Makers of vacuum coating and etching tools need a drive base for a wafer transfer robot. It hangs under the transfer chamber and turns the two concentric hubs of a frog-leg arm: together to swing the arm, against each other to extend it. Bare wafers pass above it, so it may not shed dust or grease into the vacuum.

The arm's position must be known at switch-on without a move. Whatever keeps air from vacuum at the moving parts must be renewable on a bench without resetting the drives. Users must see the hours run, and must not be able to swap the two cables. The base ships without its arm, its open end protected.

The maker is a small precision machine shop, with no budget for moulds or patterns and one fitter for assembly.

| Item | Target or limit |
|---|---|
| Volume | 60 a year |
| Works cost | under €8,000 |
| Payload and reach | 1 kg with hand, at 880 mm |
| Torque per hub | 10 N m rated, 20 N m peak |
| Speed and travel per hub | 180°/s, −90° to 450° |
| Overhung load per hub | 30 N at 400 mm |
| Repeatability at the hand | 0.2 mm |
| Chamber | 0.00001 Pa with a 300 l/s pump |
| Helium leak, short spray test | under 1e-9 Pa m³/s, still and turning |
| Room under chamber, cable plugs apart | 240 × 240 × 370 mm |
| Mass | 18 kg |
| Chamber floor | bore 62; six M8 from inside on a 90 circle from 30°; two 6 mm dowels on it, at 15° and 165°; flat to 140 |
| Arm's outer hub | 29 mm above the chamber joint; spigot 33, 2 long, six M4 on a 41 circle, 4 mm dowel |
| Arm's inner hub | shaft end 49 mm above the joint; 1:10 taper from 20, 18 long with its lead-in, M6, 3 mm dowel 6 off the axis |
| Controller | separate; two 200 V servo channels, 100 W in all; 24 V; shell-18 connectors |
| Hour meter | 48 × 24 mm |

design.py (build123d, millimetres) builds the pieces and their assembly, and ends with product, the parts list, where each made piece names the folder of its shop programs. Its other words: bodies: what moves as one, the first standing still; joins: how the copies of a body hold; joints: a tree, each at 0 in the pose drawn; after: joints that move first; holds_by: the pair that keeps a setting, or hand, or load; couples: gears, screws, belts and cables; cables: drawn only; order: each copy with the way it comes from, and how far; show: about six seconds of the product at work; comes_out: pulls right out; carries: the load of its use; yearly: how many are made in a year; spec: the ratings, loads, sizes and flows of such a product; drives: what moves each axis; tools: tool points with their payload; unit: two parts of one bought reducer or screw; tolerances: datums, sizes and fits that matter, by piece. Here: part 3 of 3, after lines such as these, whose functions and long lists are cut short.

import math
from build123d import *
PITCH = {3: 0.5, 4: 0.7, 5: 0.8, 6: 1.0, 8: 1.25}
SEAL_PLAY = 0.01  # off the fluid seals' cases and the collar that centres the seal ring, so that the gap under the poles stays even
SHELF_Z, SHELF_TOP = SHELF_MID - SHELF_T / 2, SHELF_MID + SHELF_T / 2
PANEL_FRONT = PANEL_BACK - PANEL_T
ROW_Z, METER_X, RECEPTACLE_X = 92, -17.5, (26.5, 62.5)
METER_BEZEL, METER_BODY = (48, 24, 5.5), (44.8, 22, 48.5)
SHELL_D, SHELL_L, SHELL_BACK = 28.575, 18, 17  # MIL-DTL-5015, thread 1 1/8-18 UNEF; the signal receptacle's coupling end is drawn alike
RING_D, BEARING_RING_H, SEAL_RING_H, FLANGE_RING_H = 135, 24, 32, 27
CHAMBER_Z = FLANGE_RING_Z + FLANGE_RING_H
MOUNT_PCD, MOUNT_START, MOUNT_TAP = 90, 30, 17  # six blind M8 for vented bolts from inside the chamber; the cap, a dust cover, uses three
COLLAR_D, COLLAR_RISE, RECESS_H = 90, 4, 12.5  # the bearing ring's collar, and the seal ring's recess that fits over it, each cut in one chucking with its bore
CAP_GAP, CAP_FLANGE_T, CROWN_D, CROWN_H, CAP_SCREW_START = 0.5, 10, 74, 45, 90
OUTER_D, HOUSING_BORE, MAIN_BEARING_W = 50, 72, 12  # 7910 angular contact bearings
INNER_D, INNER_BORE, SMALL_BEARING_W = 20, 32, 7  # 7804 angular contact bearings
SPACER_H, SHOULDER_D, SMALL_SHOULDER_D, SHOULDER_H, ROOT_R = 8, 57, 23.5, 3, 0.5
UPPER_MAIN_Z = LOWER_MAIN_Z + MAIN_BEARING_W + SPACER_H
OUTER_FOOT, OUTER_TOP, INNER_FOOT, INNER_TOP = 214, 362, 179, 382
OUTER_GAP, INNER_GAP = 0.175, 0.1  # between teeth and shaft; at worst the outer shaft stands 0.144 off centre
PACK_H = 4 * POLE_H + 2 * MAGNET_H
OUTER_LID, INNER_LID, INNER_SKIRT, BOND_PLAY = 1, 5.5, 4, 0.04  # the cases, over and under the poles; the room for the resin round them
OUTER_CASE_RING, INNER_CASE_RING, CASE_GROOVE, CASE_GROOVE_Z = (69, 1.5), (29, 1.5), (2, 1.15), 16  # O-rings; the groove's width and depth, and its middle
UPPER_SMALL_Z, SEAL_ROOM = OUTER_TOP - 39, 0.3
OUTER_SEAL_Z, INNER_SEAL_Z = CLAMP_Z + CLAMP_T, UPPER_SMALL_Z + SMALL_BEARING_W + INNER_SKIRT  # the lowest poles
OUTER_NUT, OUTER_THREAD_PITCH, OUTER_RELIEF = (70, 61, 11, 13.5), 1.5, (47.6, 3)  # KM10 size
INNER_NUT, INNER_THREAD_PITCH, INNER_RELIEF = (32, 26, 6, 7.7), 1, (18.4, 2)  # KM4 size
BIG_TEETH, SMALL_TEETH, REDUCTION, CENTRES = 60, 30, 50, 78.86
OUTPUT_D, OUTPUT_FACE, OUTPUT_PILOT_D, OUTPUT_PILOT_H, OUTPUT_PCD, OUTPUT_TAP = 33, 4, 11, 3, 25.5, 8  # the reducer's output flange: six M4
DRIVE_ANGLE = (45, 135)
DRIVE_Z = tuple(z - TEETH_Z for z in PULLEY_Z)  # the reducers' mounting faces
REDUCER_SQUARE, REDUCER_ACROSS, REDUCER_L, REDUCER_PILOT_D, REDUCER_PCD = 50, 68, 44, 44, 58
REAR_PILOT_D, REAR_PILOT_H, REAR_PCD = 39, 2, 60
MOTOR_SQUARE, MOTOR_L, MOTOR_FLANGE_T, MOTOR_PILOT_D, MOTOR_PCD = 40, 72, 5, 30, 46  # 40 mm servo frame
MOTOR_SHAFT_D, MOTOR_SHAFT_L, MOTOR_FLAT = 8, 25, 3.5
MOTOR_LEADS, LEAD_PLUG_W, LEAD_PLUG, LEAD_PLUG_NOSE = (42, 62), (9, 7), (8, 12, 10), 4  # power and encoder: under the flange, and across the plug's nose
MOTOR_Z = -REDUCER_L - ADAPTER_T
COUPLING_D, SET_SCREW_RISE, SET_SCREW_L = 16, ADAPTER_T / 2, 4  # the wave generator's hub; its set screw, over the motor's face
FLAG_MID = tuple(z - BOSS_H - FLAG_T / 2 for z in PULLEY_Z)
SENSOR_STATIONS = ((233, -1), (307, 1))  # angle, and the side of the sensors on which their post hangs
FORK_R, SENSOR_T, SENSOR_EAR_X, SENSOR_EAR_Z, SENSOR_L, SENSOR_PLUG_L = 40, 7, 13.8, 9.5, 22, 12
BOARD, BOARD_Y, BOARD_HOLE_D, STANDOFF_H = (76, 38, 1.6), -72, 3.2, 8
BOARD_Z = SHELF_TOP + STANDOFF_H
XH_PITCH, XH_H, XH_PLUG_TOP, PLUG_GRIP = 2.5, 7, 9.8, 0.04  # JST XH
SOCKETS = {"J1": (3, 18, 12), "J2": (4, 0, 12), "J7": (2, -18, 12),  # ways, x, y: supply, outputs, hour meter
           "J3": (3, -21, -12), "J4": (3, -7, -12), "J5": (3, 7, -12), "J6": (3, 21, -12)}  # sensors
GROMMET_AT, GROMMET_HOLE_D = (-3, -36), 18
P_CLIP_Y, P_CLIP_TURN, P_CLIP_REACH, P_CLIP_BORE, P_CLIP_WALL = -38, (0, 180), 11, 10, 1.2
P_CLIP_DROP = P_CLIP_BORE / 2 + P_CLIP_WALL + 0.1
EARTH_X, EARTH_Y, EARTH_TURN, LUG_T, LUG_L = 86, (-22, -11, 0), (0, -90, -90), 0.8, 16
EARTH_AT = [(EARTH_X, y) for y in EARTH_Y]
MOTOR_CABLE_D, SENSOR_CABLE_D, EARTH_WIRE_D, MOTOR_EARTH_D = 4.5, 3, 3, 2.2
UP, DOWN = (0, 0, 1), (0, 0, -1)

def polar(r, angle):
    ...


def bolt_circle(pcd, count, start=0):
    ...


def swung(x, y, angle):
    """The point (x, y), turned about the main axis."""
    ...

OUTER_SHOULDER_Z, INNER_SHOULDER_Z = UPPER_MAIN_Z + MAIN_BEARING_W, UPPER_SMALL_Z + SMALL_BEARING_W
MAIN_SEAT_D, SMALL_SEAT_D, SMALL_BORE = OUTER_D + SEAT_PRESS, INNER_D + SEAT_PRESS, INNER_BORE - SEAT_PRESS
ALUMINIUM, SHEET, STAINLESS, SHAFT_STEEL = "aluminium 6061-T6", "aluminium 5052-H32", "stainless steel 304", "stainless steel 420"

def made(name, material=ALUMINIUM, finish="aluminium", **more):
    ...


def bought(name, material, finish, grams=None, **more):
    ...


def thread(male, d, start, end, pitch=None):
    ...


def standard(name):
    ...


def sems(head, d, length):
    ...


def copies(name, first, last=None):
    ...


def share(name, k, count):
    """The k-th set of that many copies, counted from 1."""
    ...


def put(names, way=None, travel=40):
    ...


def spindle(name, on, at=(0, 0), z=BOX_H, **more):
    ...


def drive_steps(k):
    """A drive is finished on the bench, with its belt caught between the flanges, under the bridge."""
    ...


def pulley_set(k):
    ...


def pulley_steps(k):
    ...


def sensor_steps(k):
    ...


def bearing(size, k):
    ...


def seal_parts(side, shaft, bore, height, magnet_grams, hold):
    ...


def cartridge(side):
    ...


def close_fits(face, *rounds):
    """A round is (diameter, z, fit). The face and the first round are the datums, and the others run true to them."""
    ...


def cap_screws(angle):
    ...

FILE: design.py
def cable(d, finish, *corners):
    """A fixed cable that runs straight from corner to corner, and bends there on 3.3 diameters."""
    points = [Vector(c) for c in corners]
    ways = [(b - a).normalized() for a, b in zip(points, points[1:])]
    through = [(points[0], ways[0])]
    for corner, before, after in zip(points[1:], ways, ways[1:]):
        reach = 3.3 * d * math.tan(math.radians(before.get_angle(after)) / 2)
        through += [(corner - before * reach, before), (corner + after * reach, after)]
    through.append((points[-1], ways[-1]))
    return {"d": d, "finish": finish, "through": [["frame", [round(v, 2) for v in p], [round(v, 3) for v in way]] for p, way in through]}


def motor_lead(drive, lead, rise=0):
    """Out of a motor's power (0) or encoder (1) plug, toward the main axis."""
    z = DRIVE_Z[drive] + MOTOR_Z - MOTOR_LEADS[lead] + rise
    return [(*polar(CENTRES - MOTOR_SQUARE / 2 - LEAD_PLUG[0] - run, DRIVE_ANGLE[drive]), z) for run in (0, 14)]


def off_lug(k, run):
    """Out of an earth lug's barrel."""
    return [Vector(*EARTH_AT[k], SHELF_Z - 2) + Vector(swung(0, -LUG_L - way, EARTH_TURN[k])) for way in (0, run)]


def to_pins(x, z):
    return [(x, PIN_Y + 14, z), (x, PIN_Y, z)]


def through_clip(x):
    return [(x, P_CLIP_Y + 20, SHELF_Z - P_CLIP_DROP), (x, P_CLIP_Y - 10, SHELF_Z - P_CLIP_DROP), *to_pins(x, ROW_Z + 3)]


def off_plug(socket, z):
    _, x, y = SOCKETS[socket]
    return [(x, BOARD_Y + y, BOARD_Z + BOARD[2] + XH_PLUG_TOP), (x, BOARD_Y + y, z)]


def through_grommet(socket, dx, dy, z):
    x, y = GROMMET_AT[0] + dx, GROMMET_AT[1] + dy
    return [*off_plug(socket, LOOP_Z), (x, y, LOOP_Z), (x, y, z)]


def sensor_cable(socket, angle, z):
    plug_r = FORK_R + SENSOR_L + SENSOR_PLUG_L
    start, turn = polar(plug_r, angle), polar(plug_r + 10, angle)
    rise = off_plug(socket, z)
    return cable(SENSOR_CABLE_D, "grey plastic", *rise, (turn[0], rise[0][1], z), (*turn, z), (*start, z))


FRONT, REAR, LEFT, RIGHT = (0, -1, 0), (0, 1, 0), (-1, 0, 0), (1, 0, 0)
AXES = ("outer", "inner")
SHAFT_RANGE = [-90, 450]  # rotation -15 to 375 with both shafts together, and 75 more each way against each other to extend
CAP_LIFT = 90
CAP_SCREW_FREE, CAP_SCREW_LIFT = 12 * 360, CAP_LIFT / PITCH[8] * 360
SIGNAL_X, POWER_X = RECEPTACLE_X
PIN_Y, LOOP_Z, BESIDE = PANEL_FRONT + SHELL_BACK, 148.5, MOTOR_CABLE_D / 2 + 0.15
EARTH_RISE = BESIDE + MOTOR_EARTH_D / 2 + 0.3
XH_NAMES = {2: "Two-way", 3: "Three-way", 4: "Four-way"}
XH_COUNT = {n: sum(s[0] == n for s in SOCKETS.values()) for n in XH_NAMES}
REDUCER = "strain wave reducer, size 14, 50:1, greased, sealed flange output, 5.4 N m rated, 18 N m peak, 13.2 N m tilting moment"
MOTOR = "AC servo motor 200 V 50 W, 0.16 N m rated, 0.48 N m peak, 3000 rpm, with shaft oil seal and batteryless multi-turn absolute encoder"
MAIN_BEARING = "angular contact ball bearing 7910, 50 x 72 x 12, class P5, matched back to back"
SMALL_BEARING = "angular contact ball bearing 7804, 20 x 32 x 7, class P5, greased"
METER = "LCD hour meter 48 x 24, input 24 V DC, own lithium cell (H7ET)"

product = {
    "name": "Vacuum wafer transfer robot, two-axis drive base",
    "yearly": 60,
    "pieces": {
        **made("Bottom plate"), **made("Top plate"), **made("Shelf"), **made("Side plate"), **made("Corner bar"),
        **made("Front cover", SHEET), **made("Rear cover", SHEET), **made("Connector panel", STAINLESS, "stainless steel"),
        **made("Bearing ring", finish="polished aluminium"), **made("Seal ring", finish="polished aluminium"), **made("Flange ring", finish="polished aluminium"),
        **made("Cap", "acetal (POM)", "#e4e8ea plastic"),
        **made("Outer shaft", SHAFT_STEEL, "stainless steel"), **made("Inner shaft", SHAFT_STEEL, "stainless steel"),
        **made("Clamp ring", STAINLESS, "stainless steel"), **made("Spacer tube", STAINLESS, "stainless steel"),
        **made("Shaft spacer", STAINLESS, "stainless steel"), **made("Housing spacer", STAINLESS, "stainless steel"),
        **made("Bearing collar", STAINLESS, "stainless steel"),
        **made("End washer", STAINLESS, "stainless steel"), **made("Home flag", STAINLESS, "stainless steel"),
        **made("Pulley hub", STAINLESS, "stainless steel"), **made("Shaft pulley"), **made("Drive pulley"), **made("Pulley flange"),
        **made("Drive bracket"), **made("Bearing bridge"), **made("Motor adapter"), **made("Long post"), **made("Short post"), **made("Sensor post"),
        **made("Terminal board", "FR4", "green"),

        "Motor": bought(MOTOR, ALUMINIUM, "black paint", 280),
        "Motor rotor": bought(MOTOR, "steel C45", "steel", 70),
        "Motor plug": bought("keyed servo power plug, three phases and earth, 250 V 3 A", "PBT-GF30", "black plastic", 3),
        "Encoder plug": bought("keyed servo encoder plug, shielded", "PBT-GF30", "black plastic", 3),
        "Reducer case": bought(REDUCER, ALUMINIUM, "aluminium", 190, threads=[
            *[thread(False, 4, (*p, 0), (*p, -10)) for p in bolt_circle(REDUCER_PCD, 4, 45)],
            *[thread(False, 3, (*p, -REDUCER_L), (*p, 8 - REDUCER_L)) for p in bolt_circle(REAR_PCD, 4, 45)]]),
        "Reducer output": bought(REDUCER, "alloy steel 42CrMo4", "steel", 120,
                                 threads=[thread(False, 4, (*p, OUTPUT_FACE), (*p, OUTPUT_FACE - OUTPUT_TAP)) for p in bolt_circle(OUTPUT_PCD, 6)]),
        "Wave generator": bought(REDUCER, "alloy steel 42CrMo4", "steel", 45,
                                 threads=[thread(False, 3, (COUPLING_D / 2, 0, MOTOR_Z + SET_SCREW_RISE), (MOTOR_SHAFT_D / 2, 0, MOTOR_Z + SET_SCREW_RISE))]),
        "Belt": bought("toothed belt 16 AT5-390, polyurethane with steel cords", "TPU", "#c9c5b4 plastic", 21),
        "Main bearing inner ring": bought(MAIN_BEARING, "bearing steel 100Cr6", "steel", 50),
        "Main bearing outer ring": bought(MAIN_BEARING, "bearing steel 100Cr6", "steel", 80),
        "Small bearing inner ring": bought(SMALL_BEARING, "bearing steel 100Cr6", "steel", 7),
        "Small bearing outer ring": bought(SMALL_BEARING, "bearing steel 100Cr6", "steel", 11),
        "Outboard bearing inner ring": {"bought": "BEARING 608"},
        "Outboard bearing outer ring": {"bought": "BEARING 608"},
        "Outer locknut": bought("self-locking bearing nut with a friction ring, KM10 size, M50x1.5, 13.5 high", "steel C45", "steel", threads=[thread(False, OUTER_D, (0, 0, 0), (0, 0, -OUTER_NUT[3]), OUTER_THREAD_PITCH)]),
        "Inner locknut": bought("self-locking bearing nut with a friction ring, KM4 size, M20x1, 7.7 high", "steel C45", "steel", threads=[thread(False, INNER_D, (0, 0, 0), (0, 0, -INNER_NUT[3]), INNER_THREAD_PITCH)]),
        **seal_parts("Outer", OUTER_D, HOUSING_BORE, PACK_H + OUTER_LID, 7.7, f"1 bar with its shaft 0.144 off centre in a gap of {OUTER_GAP}"),
        **seal_parts("Inner", INNER_D, INNER_BORE, INNER_SKIRT + PACK_H + INNER_LID, 3.5, "2 bar"),
        "Chamber O-ring": bought("ORING 108x3.5", "rubber FKM", "black rubber"),
        "Joint O-ring": bought("ORING 95x3", "rubber FKM", "black rubber"),
        "Outer seal O-ring": bought("ORING 69x1.5", "rubber FKM", "black rubber"),
        "Inner seal O-ring": bought("ORING 29x1.5", "rubber FKM", "black rubber"),
        "Reducer O-ring": bought("ORING 42x1.5", "rubber NBR", "black rubber"),
        "Motor O-ring": bought("ORING 33x1.5", "rubber NBR", "black rubber"),
        "Circlip": bought("internal circlip DIN 472 33 x 1.2", "stainless spring steel 301", "stainless steel", flexible=True),
        "Hub key": bought("parallel key DIN 6885 A 5 x 5 x 16", "steel C45", "steel"),
        "Ring dowel": standard("ISO2338 6x24"),
        "Pulley dowel": standard("ISO2338 4x16"), "Flag dowel": standard("ISO2338 3x10"), "Post dowel": standard("ISO2338 3x10"),

        "Hour meter": bought(METER, "ABS", "#a9a294 plastic", 55),
        "Meter display": bought(METER, "glass", "#33362e plastic", 1),
        "Meter clip": bought("flush mounting clip for a 48 x 24 meter (Y92F-34)", "acetal (POM)", "black plastic", 4),
        "Signal receptacle": bought("threaded receptacle MIL-DTL-83723, shell 18, insert 18-31, 31 crimp pins, 7.5 A", "aluminium A380", "#232b2a paint", 32),
        "Power receptacle": bought("box receptacle MIL-DTL-5015, shell 18, insert 18-8, 7 crimp pins and a leading earth pin, 13 A 500 V", "aluminium A380", "#232b2a paint", 32),
        "Sensor": bought("slotted optical sensor 5 to 24 V, NPN, 5 mm gap (EE-SX670)", "PBT-GF30", "black plastic", 3),
        "Sensor plug": bought("keyed sensor plug (EE-1006)", "PA6", "black plastic", 2),
        **{f"{name} socket": bought(f"JST XH header B{n}B-XH-A, 3 A", "PA6", "white plastic") for n, name in XH_NAMES.items()},
        **{f"{name} plug": bought(f"JST XH plug XHP-{n}, 3 A", "PA6", "white plastic") for n, name in XH_NAMES.items()},
        "Standoff": bought("hexagon spacer M3 x 8, male and female", "brass C360", "brass",
                           threads=[thread(True, 3, (0, 0, 0), (0, 0, -6)), thread(False, 3, (0, 0, STANDOFF_H), (0, 0, STANDOFF_H - 6))]),
        "Grommet": bought("cable grommet for an 18 mm hole in 10 mm plate", "rubber CR", "black rubber"),
        "Cable clip": bought("nylon P-clip 10 mm", "PA6", "white plastic"),
        "Earth lug": bought("crimp ring terminal M4, for one wire of 2 mm2", "copper", "tin"),
        "Motor earth lug": bought("crimp ring terminal M4, for one wire of 0.75 mm2", "copper", "tin"),

        "Side screw": sems("socket cap", 4, 16), "Slot screw": sems("socket cap", 5, 20), "Receptacle screw": sems("socket cap", 3, 8),
        "Clip screw": sems("socket cap", 4, 10), "Earth screw": sems("socket cap", 4, 10),
        "Cover screw": sems("cross pan head", 3, 10), "Sensor screw": sems("cross pan head", 3, 16),
        "Bar screw": bought("cross countersunk screw M4x12, JIS B 1111, A2", STAINLESS, "stainless steel", threads=[thread(True, 4, (0, 0, -2), (0, 0, -12))]),
        "Flange bolt": bought("vented socket cap screw M6x30 for vacuum, A2", STAINLESS, "stainless steel", threads=[thread(True, 6, (0, 0, 0), (0, 0, -30))]),
        "Grease plug": bought("countersunk sealing screw M4x8 with an O-ring under its head, A2", STAINLESS, "stainless steel", threads=[thread(True, 4, (0, 0, -2.48), (0, 0, -8))]),
        "Panel screw": standard("ISO10642 M3x10"), "Board screw": standard("ISO7045 M3x6"),
        "Cap screw": standard("ISO4762 M8x25"), "Stack bolt": standard("ISO4762 M6x35"), "Plate bolt": standard("ISO4762 M6x25"),
        "End screw": standard("ISO4762 M6x16"), "Post screw": standard("ISO4762 M5x16"), "Flange screw": standard("ISO4762 M4x35"),
        "Pulley screw": standard("ISO4762 M4x25"), "Foot screw": standard("ISO4762 M4x20"), "Reducer screw": standard("ISO4762 M4x12"),
        "Motor screw": standard("ISO4762 M4x12"), "Adapter screw": standard("ISO4762 M3x20"), "Set screw": standard("ISO4026 M3x4"),
        "Clamp screw": standard("ISO4762 M3x12"), "Flag screw": standard("ISO4762 M3x8"), "Sensor foot screw": standard("ISO4762 M4x16"),
        "Jack screw": standard("ISO4026 M4x12"), "Bridge screw": standard("ISO4762 M5x16"),
    },
    "bodies": {
        "frame": ["Bottom plate-1"],
        "outer shaft": ["Outer shaft-1", *copies("Main bearing inner ring", 1, 2), *copies("Shaft spacer", 1, 2), "Outer locknut-1",
                        *copies("Small bearing outer ring", 1, 2), *cartridge("Inner"), "Inner seal O-ring-1", "Circlip-1",
                        "Pulley dowel-1", *pulley_set(1)],
        "inner shaft": ["Inner shaft-1", *copies("Small bearing inner ring", 1, 2), "Spacer tube-1", "Bearing collar-1", "Inner locknut-1",
                        "Pulley dowel-2", "Hub key-1", "Pulley hub-1", "End washer-1", "End screw-1", *pulley_set(2)],
        **{f"{axis} pulley": [f"Reducer output-{k}", f"Drive pulley-{k}", f"Outboard bearing inner ring-{k}", *share("Pulley flange", k, 2), *share("Flange screw", k, 6)]
           for k, axis in enumerate(AXES, 1)},
        **{f"{axis} rotor": [f"Motor rotor-{k}", f"Wave generator-{k}", f"Set screw-{k}"] for k, axis in enumerate(AXES, 1)},
        "cap": ["Cap-1"],
        **{f"cap screw {k}": [f"Cap screw-{k}"] for k in (1, 2, 3)},
    },
    # The jack, bridge and clamp screws and every screw that turns with a shaft or rotor are set in threadlocker, which is listed as no join
    "joins": [
        *[[f"Main bearing inner ring-{k}", "Outer shaft-1", "press"] for k in (1, 2)],
        *[[f"Small bearing {side} ring-{k}", f"{side.title()} shaft-1", "press"] for side in AXES for k in (1, 2)],
        *[[f"Outboard bearing inner ring-{k}", f"Drive pulley-{k}", "press"] for k in (1, 2)], ["Pulley hub-1", "Inner shaft-1", "press"],
        *[[part, f"{side} seal case-1", "glue"] for side in ("Outer", "Inner") for part in cartridge(side)[1:]],
        ["Ring dowel-1", "Bearing ring-1", "press"], ["Ring dowel-2", "Seal ring-1", "press"], ["Ring dowel-3", "Seal ring-1", "press"],
        ["Pulley dowel-1", "Outer shaft-1", "press"], ["Pulley dowel-2", "Pulley hub-1", "press"],
        *[[dowel, f"{host}-{k}", "press"] for name, host in (("Flag dowel", "Shaft pulley"), ("Post dowel", "Sensor post")) for k in (1, 2) for dowel in share(name, k, 2)],
        ["Meter clip-1", "Hour meter-1", "clamp"],
        *[[f"{name} socket-{k + 1}", "Terminal board-1", "solder"] for n, name in XH_NAMES.items() for k in range(XH_COUNT[n])],
        *[[f"{name} plug-{k}", f"Motor-{k}", "press"] for name in ("Motor", "Encoder") for k in (1, 2)],
        *[[f"Sensor plug-{k}", f"Sensor-{k}", "press"] for k in (1, 2, 3, 4)],
        *[[f"{name} plug-{k + 1}", f"{name} socket-{k + 1}", "press"] for n, name in XH_NAMES.items() for k in range(XH_COUNT[n])],
    ],
    "joints": [
        *[spindle(f"{axis} shaft", "frame", range=SHAFT_RANGE) for axis in AXES],
        *[spindle(f"{axis} {part}", "frame", polar(CENTRES, a), z + drop) for axis, a, z in zip(AXES, DRIVE_ANGLE, DRIVE_Z) for part, drop in (("pulley", 0), ("rotor", MOTOR_Z))],
        *[{"name": f"cap screw {k}", "type": "screw", "on": "frame", "moves": f"cap screw {k}", "at": [*p, CHAMBER_Z], "axis": list(UP),
           "pitch": PITCH[8], "range": [0, CAP_SCREW_FREE + CAP_SCREW_LIFT], "comes_out": True} for k, p in enumerate(bolt_circle(MOUNT_PCD, 3, CAP_SCREW_START), 1)],
        {"name": "cap", "type": "slide", "on": "frame", "moves": "cap", "at": [0, 0, CHAMBER_Z], "axis": list(UP), "range": [0, CAP_LIFT], "comes_out": True,
         "holds_by": "hand", "after": cap_screws(CAP_SCREW_FREE + CAP_SCREW_LIFT)},
    ],
    "couples": [couple for k, axis in enumerate(AXES, 1) for couple in (
        {"follows": f"{axis} pulley", "drive": f"{axis} shaft", "between": [f"Drive pulley-{k}", f"Shaft pulley-{k}"], "belt": f"Belt-{k}", "ratio": BIG_TEETH / SMALL_TEETH},
        {"follows": f"{axis} rotor", "drive": f"{axis} pulley", "ratio": -REDUCTION, "between": [f"Wave generator-{k}", f"Reducer output-{k}"], "unit": True})],
    # (0.16 N m, less 0.01 for the oil seal) x 50 x 2 x 0.68 = 10.2 N m; 3000 rpm / 100 = 180 degrees a second; the controller holds the peak to 20 N m.
    # The belt pulls 210 N at rated torque and 420 N at the peak; twelve teeth in mesh bear 660 N, and the cords 700 N.
    # It stands with 460 N on the drive pulley, and with 590 N when 15 K warm on the pulleys' high side; cold on their low side a span keeps 215 N.
    # That acts 27.5 mm over the reducer's bearing and 23.5 under the outboard bearing, which takes 180 N of it. The reducer is left with
    # 6.9 N m, of the 13.2 N m allowed; as the bridge is set, the journal's run-out only lessens that.
    # An arm of 0.3 kg m2, turned 180 degrees in 2.5 s, asks under 2 N m with the seals' drag.
    "drives": [{"joint": f"{axis} shaft", "by": [f"Motor-{k}", f"Motor rotor-{k}"], "rated": 10, "peak": 20, "speed": 180, "brake": False} for k, axis in enumerate(AXES, 1)],
    "carries": [{"on": ["Outer shaft-1"], "newtons": 30}, {"on": ["Inner shaft-1"], "newtons": 30}],  # half the arm and its wafer each
    "tools": [{"on": "Outer shaft-1", "at": [0, 0, OUTER_TOP], "payload_kg": 1}, {"on": "Inner shaft-1", "at": [0, 0, INNER_TOP], "payload_kg": 1}],
    # The controller stands apart with the drivers, their fuses, the supplies and the stop relay, which cuts both drivers' mains. Rails:
    #   200 V three-phase from each driver, 0.6 A rated, 1.8 A peak: power receptacle A B C (outer motor) and D E F (inner motor), 0.5 mm2
    #   earth: power receptacle H, the leading size 12 pin, by one 2 mm2 wire to the first earth screw in the shelf; from the second and the third
    #     one 0.75 mm2 wire each to a motor's plug, tied along its cable. Every terminal takes one wire. No low voltage passes this receptacle
    #   5 V DC, 0.15 A, from each driver to its own encoder: signal receptacle 1 to 5 (outer) and 6 to 10 (inner): 5 V, 0 V, data pair, shield
    #   24 V DC, 0.2 A: signal receptacle 20 (+) and 21 (0 V) to board J1, fused there at 0.5 A, and on by J3 to J6 to the four sensors
    #   run signal, 24 V, 5 mA: signal receptacle 22 to board J1, and on by J7 to the hour meter
    #   sensor outputs, NPN: board J2 to signal receptacle 23 to 26, beside their 0 V, and so to the controller's inputs
    # The encoders keep their count of turns without power, so both shafts' angles, and with them the arm's extension, are known at switch-on
    # with no homing move; the controller limits the extension by their difference. The flags give the zero once, and check the count at each pass.
    # Power contacts bear 13 A, signal contacts 7.5 A. There is no brake and no fan: the box sheds its 25 W at 15 K over the room.
    # Each cable's cores fan out to their own contacts, but it is drawn whole to its end
    "cables": [
        cable(MOTOR_CABLE_D, "black rubber", *motor_lead(0, 0), (24, 4, 94), *through_clip(POWER_X - BESIDE)),  # outer motor
        cable(MOTOR_CABLE_D, "black rubber", *motor_lead(1, 0), (45, 20, 54), (POWER_X + BESIDE, 5, 70), *through_clip(POWER_X + BESIDE)),  # inner motor
        cable(MOTOR_CABLE_D, "grey plastic", *motor_lead(0, 1), (SIGNAL_X + BESIDE, 4, 70), *through_clip(SIGNAL_X + BESIDE)),  # outer encoder
        cable(MOTOR_CABLE_D, "grey plastic", *motor_lead(1, 1), (SIGNAL_X - BESIDE, 0, 50), *through_clip(SIGNAL_X - BESIDE)),  # inner encoder
        cable(EARTH_WIRE_D, "green plastic", *off_lug(0, 8), *to_pins(POWER_X + 3, ROW_Z - 3)),  # earth from pin H
        cable(MOTOR_EARTH_D, "green plastic", *off_lug(1, 20), (24, 4, 101), *motor_lead(0, 0, EARTH_RISE)[::-1]),  # outer motor's earth
        cable(MOTOR_EARTH_D, "green plastic", *off_lug(2, 10), (60, 4, 70), (44, 20, 58), *motor_lead(1, 0, EARTH_RISE)[::-1]),  # inner motor's earth
        cable(SENSOR_CABLE_D, "red plastic", *through_grommet("J1", 3.7, 1.5, 76), (SIGNAL_X + 2, -44, 76), *to_pins(SIGNAL_X + 2, ROW_Z - 6)),  # 24 V and run
        cable(SENSOR_CABLE_D, "blue plastic", *through_grommet("J2", 0, -3.5, 68), (SIGNAL_X - 2, -44, 68), *to_pins(SIGNAL_X - 2, ROW_Z - 6)),  # sensor outputs
        cable(SENSOR_CABLE_D, "red plastic", *through_grommet("J7", -3.7, 1.5, ROW_Z), (METER_X + 5, PANEL_FRONT + METER_BODY[2], ROW_Z)),  # hour meter
        sensor_cable("J4", SENSOR_STATIONS[0][0], FLAG_MID[0]), sensor_cable("J5", SENSOR_STATIONS[1][0], FLAG_MID[0]),  # outer shaft
        sensor_cable("J3", SENSOR_STATIONS[0][0], FLAG_MID[1]), sensor_cable("J6", SENSOR_STATIONS[1][0], FLAG_MID[1]),  # inner shaft
    ],
    # Each fluid seal slides on over a foil that keeps its teeth off the shaft and is then drawn out; the adapters are packed with grease as they
    # go in, and the harness is laid with its plugs; none of these is a step here
    "order": [
        *[{"group": f"{axis} seal", "steps": [put(cartridge(axis.title())), put(f"{axis.title()} seal O-ring-1", UP)]} for axis in AXES],
        {"group": "inner shaft", "steps": [put("Inner shaft-1"), put(bearing("Small", 1), DOWN, 170), put("Spacer tube-1", DOWN, 170)]},
        {"group": "shafts", "steps": [
            put("Outer shaft-1"), put(bearing("Main", 1), DOWN, 70), put("Shaft spacer-1", DOWN, 60), put("Housing spacer-1", DOWN, 60), put(bearing("Main", 2), DOWN, 50),
            # The upper small bearing is pressed home by a sleeve on its outer ring, the lower one by a flat face on both rings at once.
            put("@inner shaft", UP, 200), put(bearing("Small", 2), DOWN, 50), put("Bearing collar-1", DOWN), put("Inner locknut-1", DOWN), put("Pulley dowel-1", DOWN),
            put("@inner seal", UP, 60), put("Circlip-1", UP)]},
        {"group": "seal ring", "steps": [put("Seal ring-1"), put("Ring dowel-2", DOWN), put("Ring dowel-3", UP)]},
        *[{"group": f"adapter {k}", "steps": [put(f"Motor adapter-{k}"), put(f"Reducer O-ring-{k}", UP), put(f"Motor O-ring-{k}", DOWN)]} for k in (1, 2)],
        *[{"group": f"{axis} drive", "steps": drive_steps(k)} for k, axis in enumerate(AXES, 1)],
        *[{"group": f"{axis} pulley", "steps": pulley_steps(k)} for k, axis in enumerate(AXES, 1)],
        *[{"group": f"sensor post {k}", "steps": [put(f"Sensor post-{k}"), put(share("Post dowel", k, 2), UP)]} for k in (1, 2)],
        {"group": "board", "steps": [put("Terminal board-1"), put([c for n, name in XH_NAMES.items() for c in copies(f"{name} socket", 1, XH_COUNT[n])], UP)]},
        {"group": "panel", "steps": [
            put("Connector panel-1"), put(["Signal receptacle-1", "Power receptacle-1"], FRONT), put(copies("Receptacle screw", 1, 8), FRONT),
            put(["Hour meter-1", "Meter display-1"], FRONT, 60), put("Meter clip-1", REAR, 60)]},
        {"group": "shelf", "steps": [
            put("Shelf-1"), put("Grommet-1", UP), put(copies("Corner bar", 1, 4), UP), put(copies("Foot screw", 1, 4), DOWN),
            put(copies("Standoff", 1, 4), UP), put("@board", UP), put(copies("Board screw", 1, 4), UP),
            put(copies("Cable clip", 1, 2), DOWN), put(copies("Clip screw", 1, 2), DOWN),
            put(["Earth lug-1", *copies("Motor earth lug", 1, 2)], DOWN), put(copies("Earth screw", 1, 3), DOWN),
            put([c for n, name in XH_NAMES.items() for c in copies(f"{name} plug", 1, XH_COUNT[n])], UP)]},

        put("Bearing ring-1"), put("Ring dowel-1", DOWN), put("@shafts", UP, 110),
        put("Shaft spacer-2", DOWN, 70), put("Outer locknut-1", DOWN, 60), put("Clamp ring-1", UP, 120), put(copies("Clamp screw", 1, 6), UP),
        put("@seal ring", UP, 120), put(copies("Stack bolt", 1, 6), UP, 60), put("@outer seal", UP, 110), put("Joint O-ring-1", UP, 90),
        put("Flange ring-1", UP, 90), put(copies("Flange bolt", 1, 6), UP, 60),
        # From here the unit lies rings down in a nest, and all that follows is stacked on the top plate's underside.
        put("Top plate-1", DOWN, 80), put(copies("Plate bolt", 1, 6), DOWN),
        put(copies("Short post", 1, 2) + copies("Long post", 1, 2), DOWN), put(copies("Post screw", 1, 8), DOWN, 90),
        put("@sensor post 1", DOWN), put("@sensor post 2", DOWN), put(copies("Sensor foot screw", 1, 4), DOWN),
        put("Hub key-1", RIGHT, 20), put("@outer pulley", DOWN, 90), put(share("Pulley screw", 1, 6), DOWN),
        put("@outer drive", DOWN, 90), put(share("Slot screw", 1, 4), DOWN),  # its belt slides onto the shaft pulley; jacked taut, then clamped
        put("Pulley hub-1", DOWN), put("Pulley dowel-2", DOWN), put("End washer-1", DOWN), put("End screw-1", DOWN),
        put("@inner pulley", DOWN, 60), put(share("Pulley screw", 2, 6), DOWN),
        put("@inner drive", DOWN, 60), put(share("Slot screw", 2, 4), DOWN),
        *sensor_steps(1), *sensor_steps(2),
        put("Side plate-1", LEFT), put(copies("Side screw", 4, 6), LEFT),
        put("@shelf", DOWN, 220), put(copies("Side screw", 7, 8) + share("Bar screw", 1, 6), LEFT),
        put("Side plate-2", RIGHT), put(copies("Side screw", 12, 16) + share("Bar screw", 2, 6), RIGHT),
        *[put([f"Motor plug-{k}", f"Encoder plug-{k}"], (*polar(-1, a), 0), 15) for k, a in enumerate(DRIVE_ANGLE, 1)],
        put("@panel", FRONT, 70), put(copies("Panel screw", 1, 3), FRONT),
        put("Bottom plate-1", FRONT, 200), put(copies("Side screw", 1, 3), LEFT), put(copies("Side screw", 9, 11), RIGHT),
        put("Front cover-1", FRONT), put(share("Cover screw", 1, 4), FRONT), put("Rear cover-1", REAR), put(share("Cover screw", 2, 4), REAR),
        put("Chamber O-ring-1", UP, 60), put("Cap-1", UP, 60), put(copies("Cap screw", 1, 3), UP),
    ],
    "show": [
        {"move": cap_screws(CAP_SCREW_FREE), "seconds": 0.6},  # the transport cap comes off
        {"move": {"cap": CAP_LIFT, **cap_screws(CAP_SCREW_FREE + CAP_SCREW_LIFT)}, "seconds": 0.8},
        {"move": {"outer shaft": 75, "inner shaft": -75}, "seconds": 0.8},  # extend into the load lock
        {"move": {"outer shaft": 0, "inner shaft": 0}, "seconds": 0.8},  # retract
        {"move": {"outer shaft": 270, "inner shaft": 270}, "seconds": 2.4},  # rotate
        {"move": {"outer shaft": 345, "inner shaft": 195}, "seconds": 0.8},  # extend into the process chamber
        {"move": {"outer shaft": 270, "inner shaft": 270}, "seconds": 0.8},  # retract
    ],
    # The fits that keep the fluid seals' teeth round their shafts
    "tolerances": {
        "Bearing ring": close_fits((RING_D / 2 - 2, 0, BEARING_RING_H), (HOUSING_BORE, MAIN_BEARING_W, "H6"), (COLLAR_D - SEAL_PLAY, BEARING_RING_H + COLLAR_RISE / 2, "h6")),
        "Seal ring": close_fits((RING_D / 2 - 2, 0, 0), (COLLAR_D, COLLAR_RISE / 2, "H6"), (HOUSING_BORE, RECESS_H + CASE_GROOVE_Z / 2, "H6")),
        "Outer shaft": close_fits((SHOULDER_D / 2 - 1, 0, OUTER_SHOULDER_Z - OUTER_FOOT), (MAIN_SEAT_D, UPPER_MAIN_Z - OUTER_FOOT, "js5"),
                                  (OUTER_D, OUTER_SEAL_Z - OUTER_FOOT, "h5"), (INNER_BORE, INNER_SEAL_Z - OUTER_FOOT, "H6")),
        "Inner shaft": close_fits((SMALL_SHOULDER_D / 2 - 1, 0, INNER_SHOULDER_Z - INNER_FOOT), (SMALL_SEAT_D, UPPER_SMALL_Z - INNER_FOOT, "js5"),
                                  (INNER_D, INNER_SEAL_Z - INNER_FOOT, "h5")),
    },
    "spec": {"grams": 15000, "volts": 200, "watts": 100, "mates": [["Flange ring-1", f"PCD {MOUNT_PCD}"]],
             "loads": [*[{"joint": f"{axis} shaft", "newton_metres": 20} for axis in AXES],
                       *[{"on": f"{name} shaft-1", "newtons": 30, "way": list(DOWN), "at": [0, -400, z]} for name, z in (("Outer", OUTER_TOP), ("Inner", INNER_TOP))]]},
}
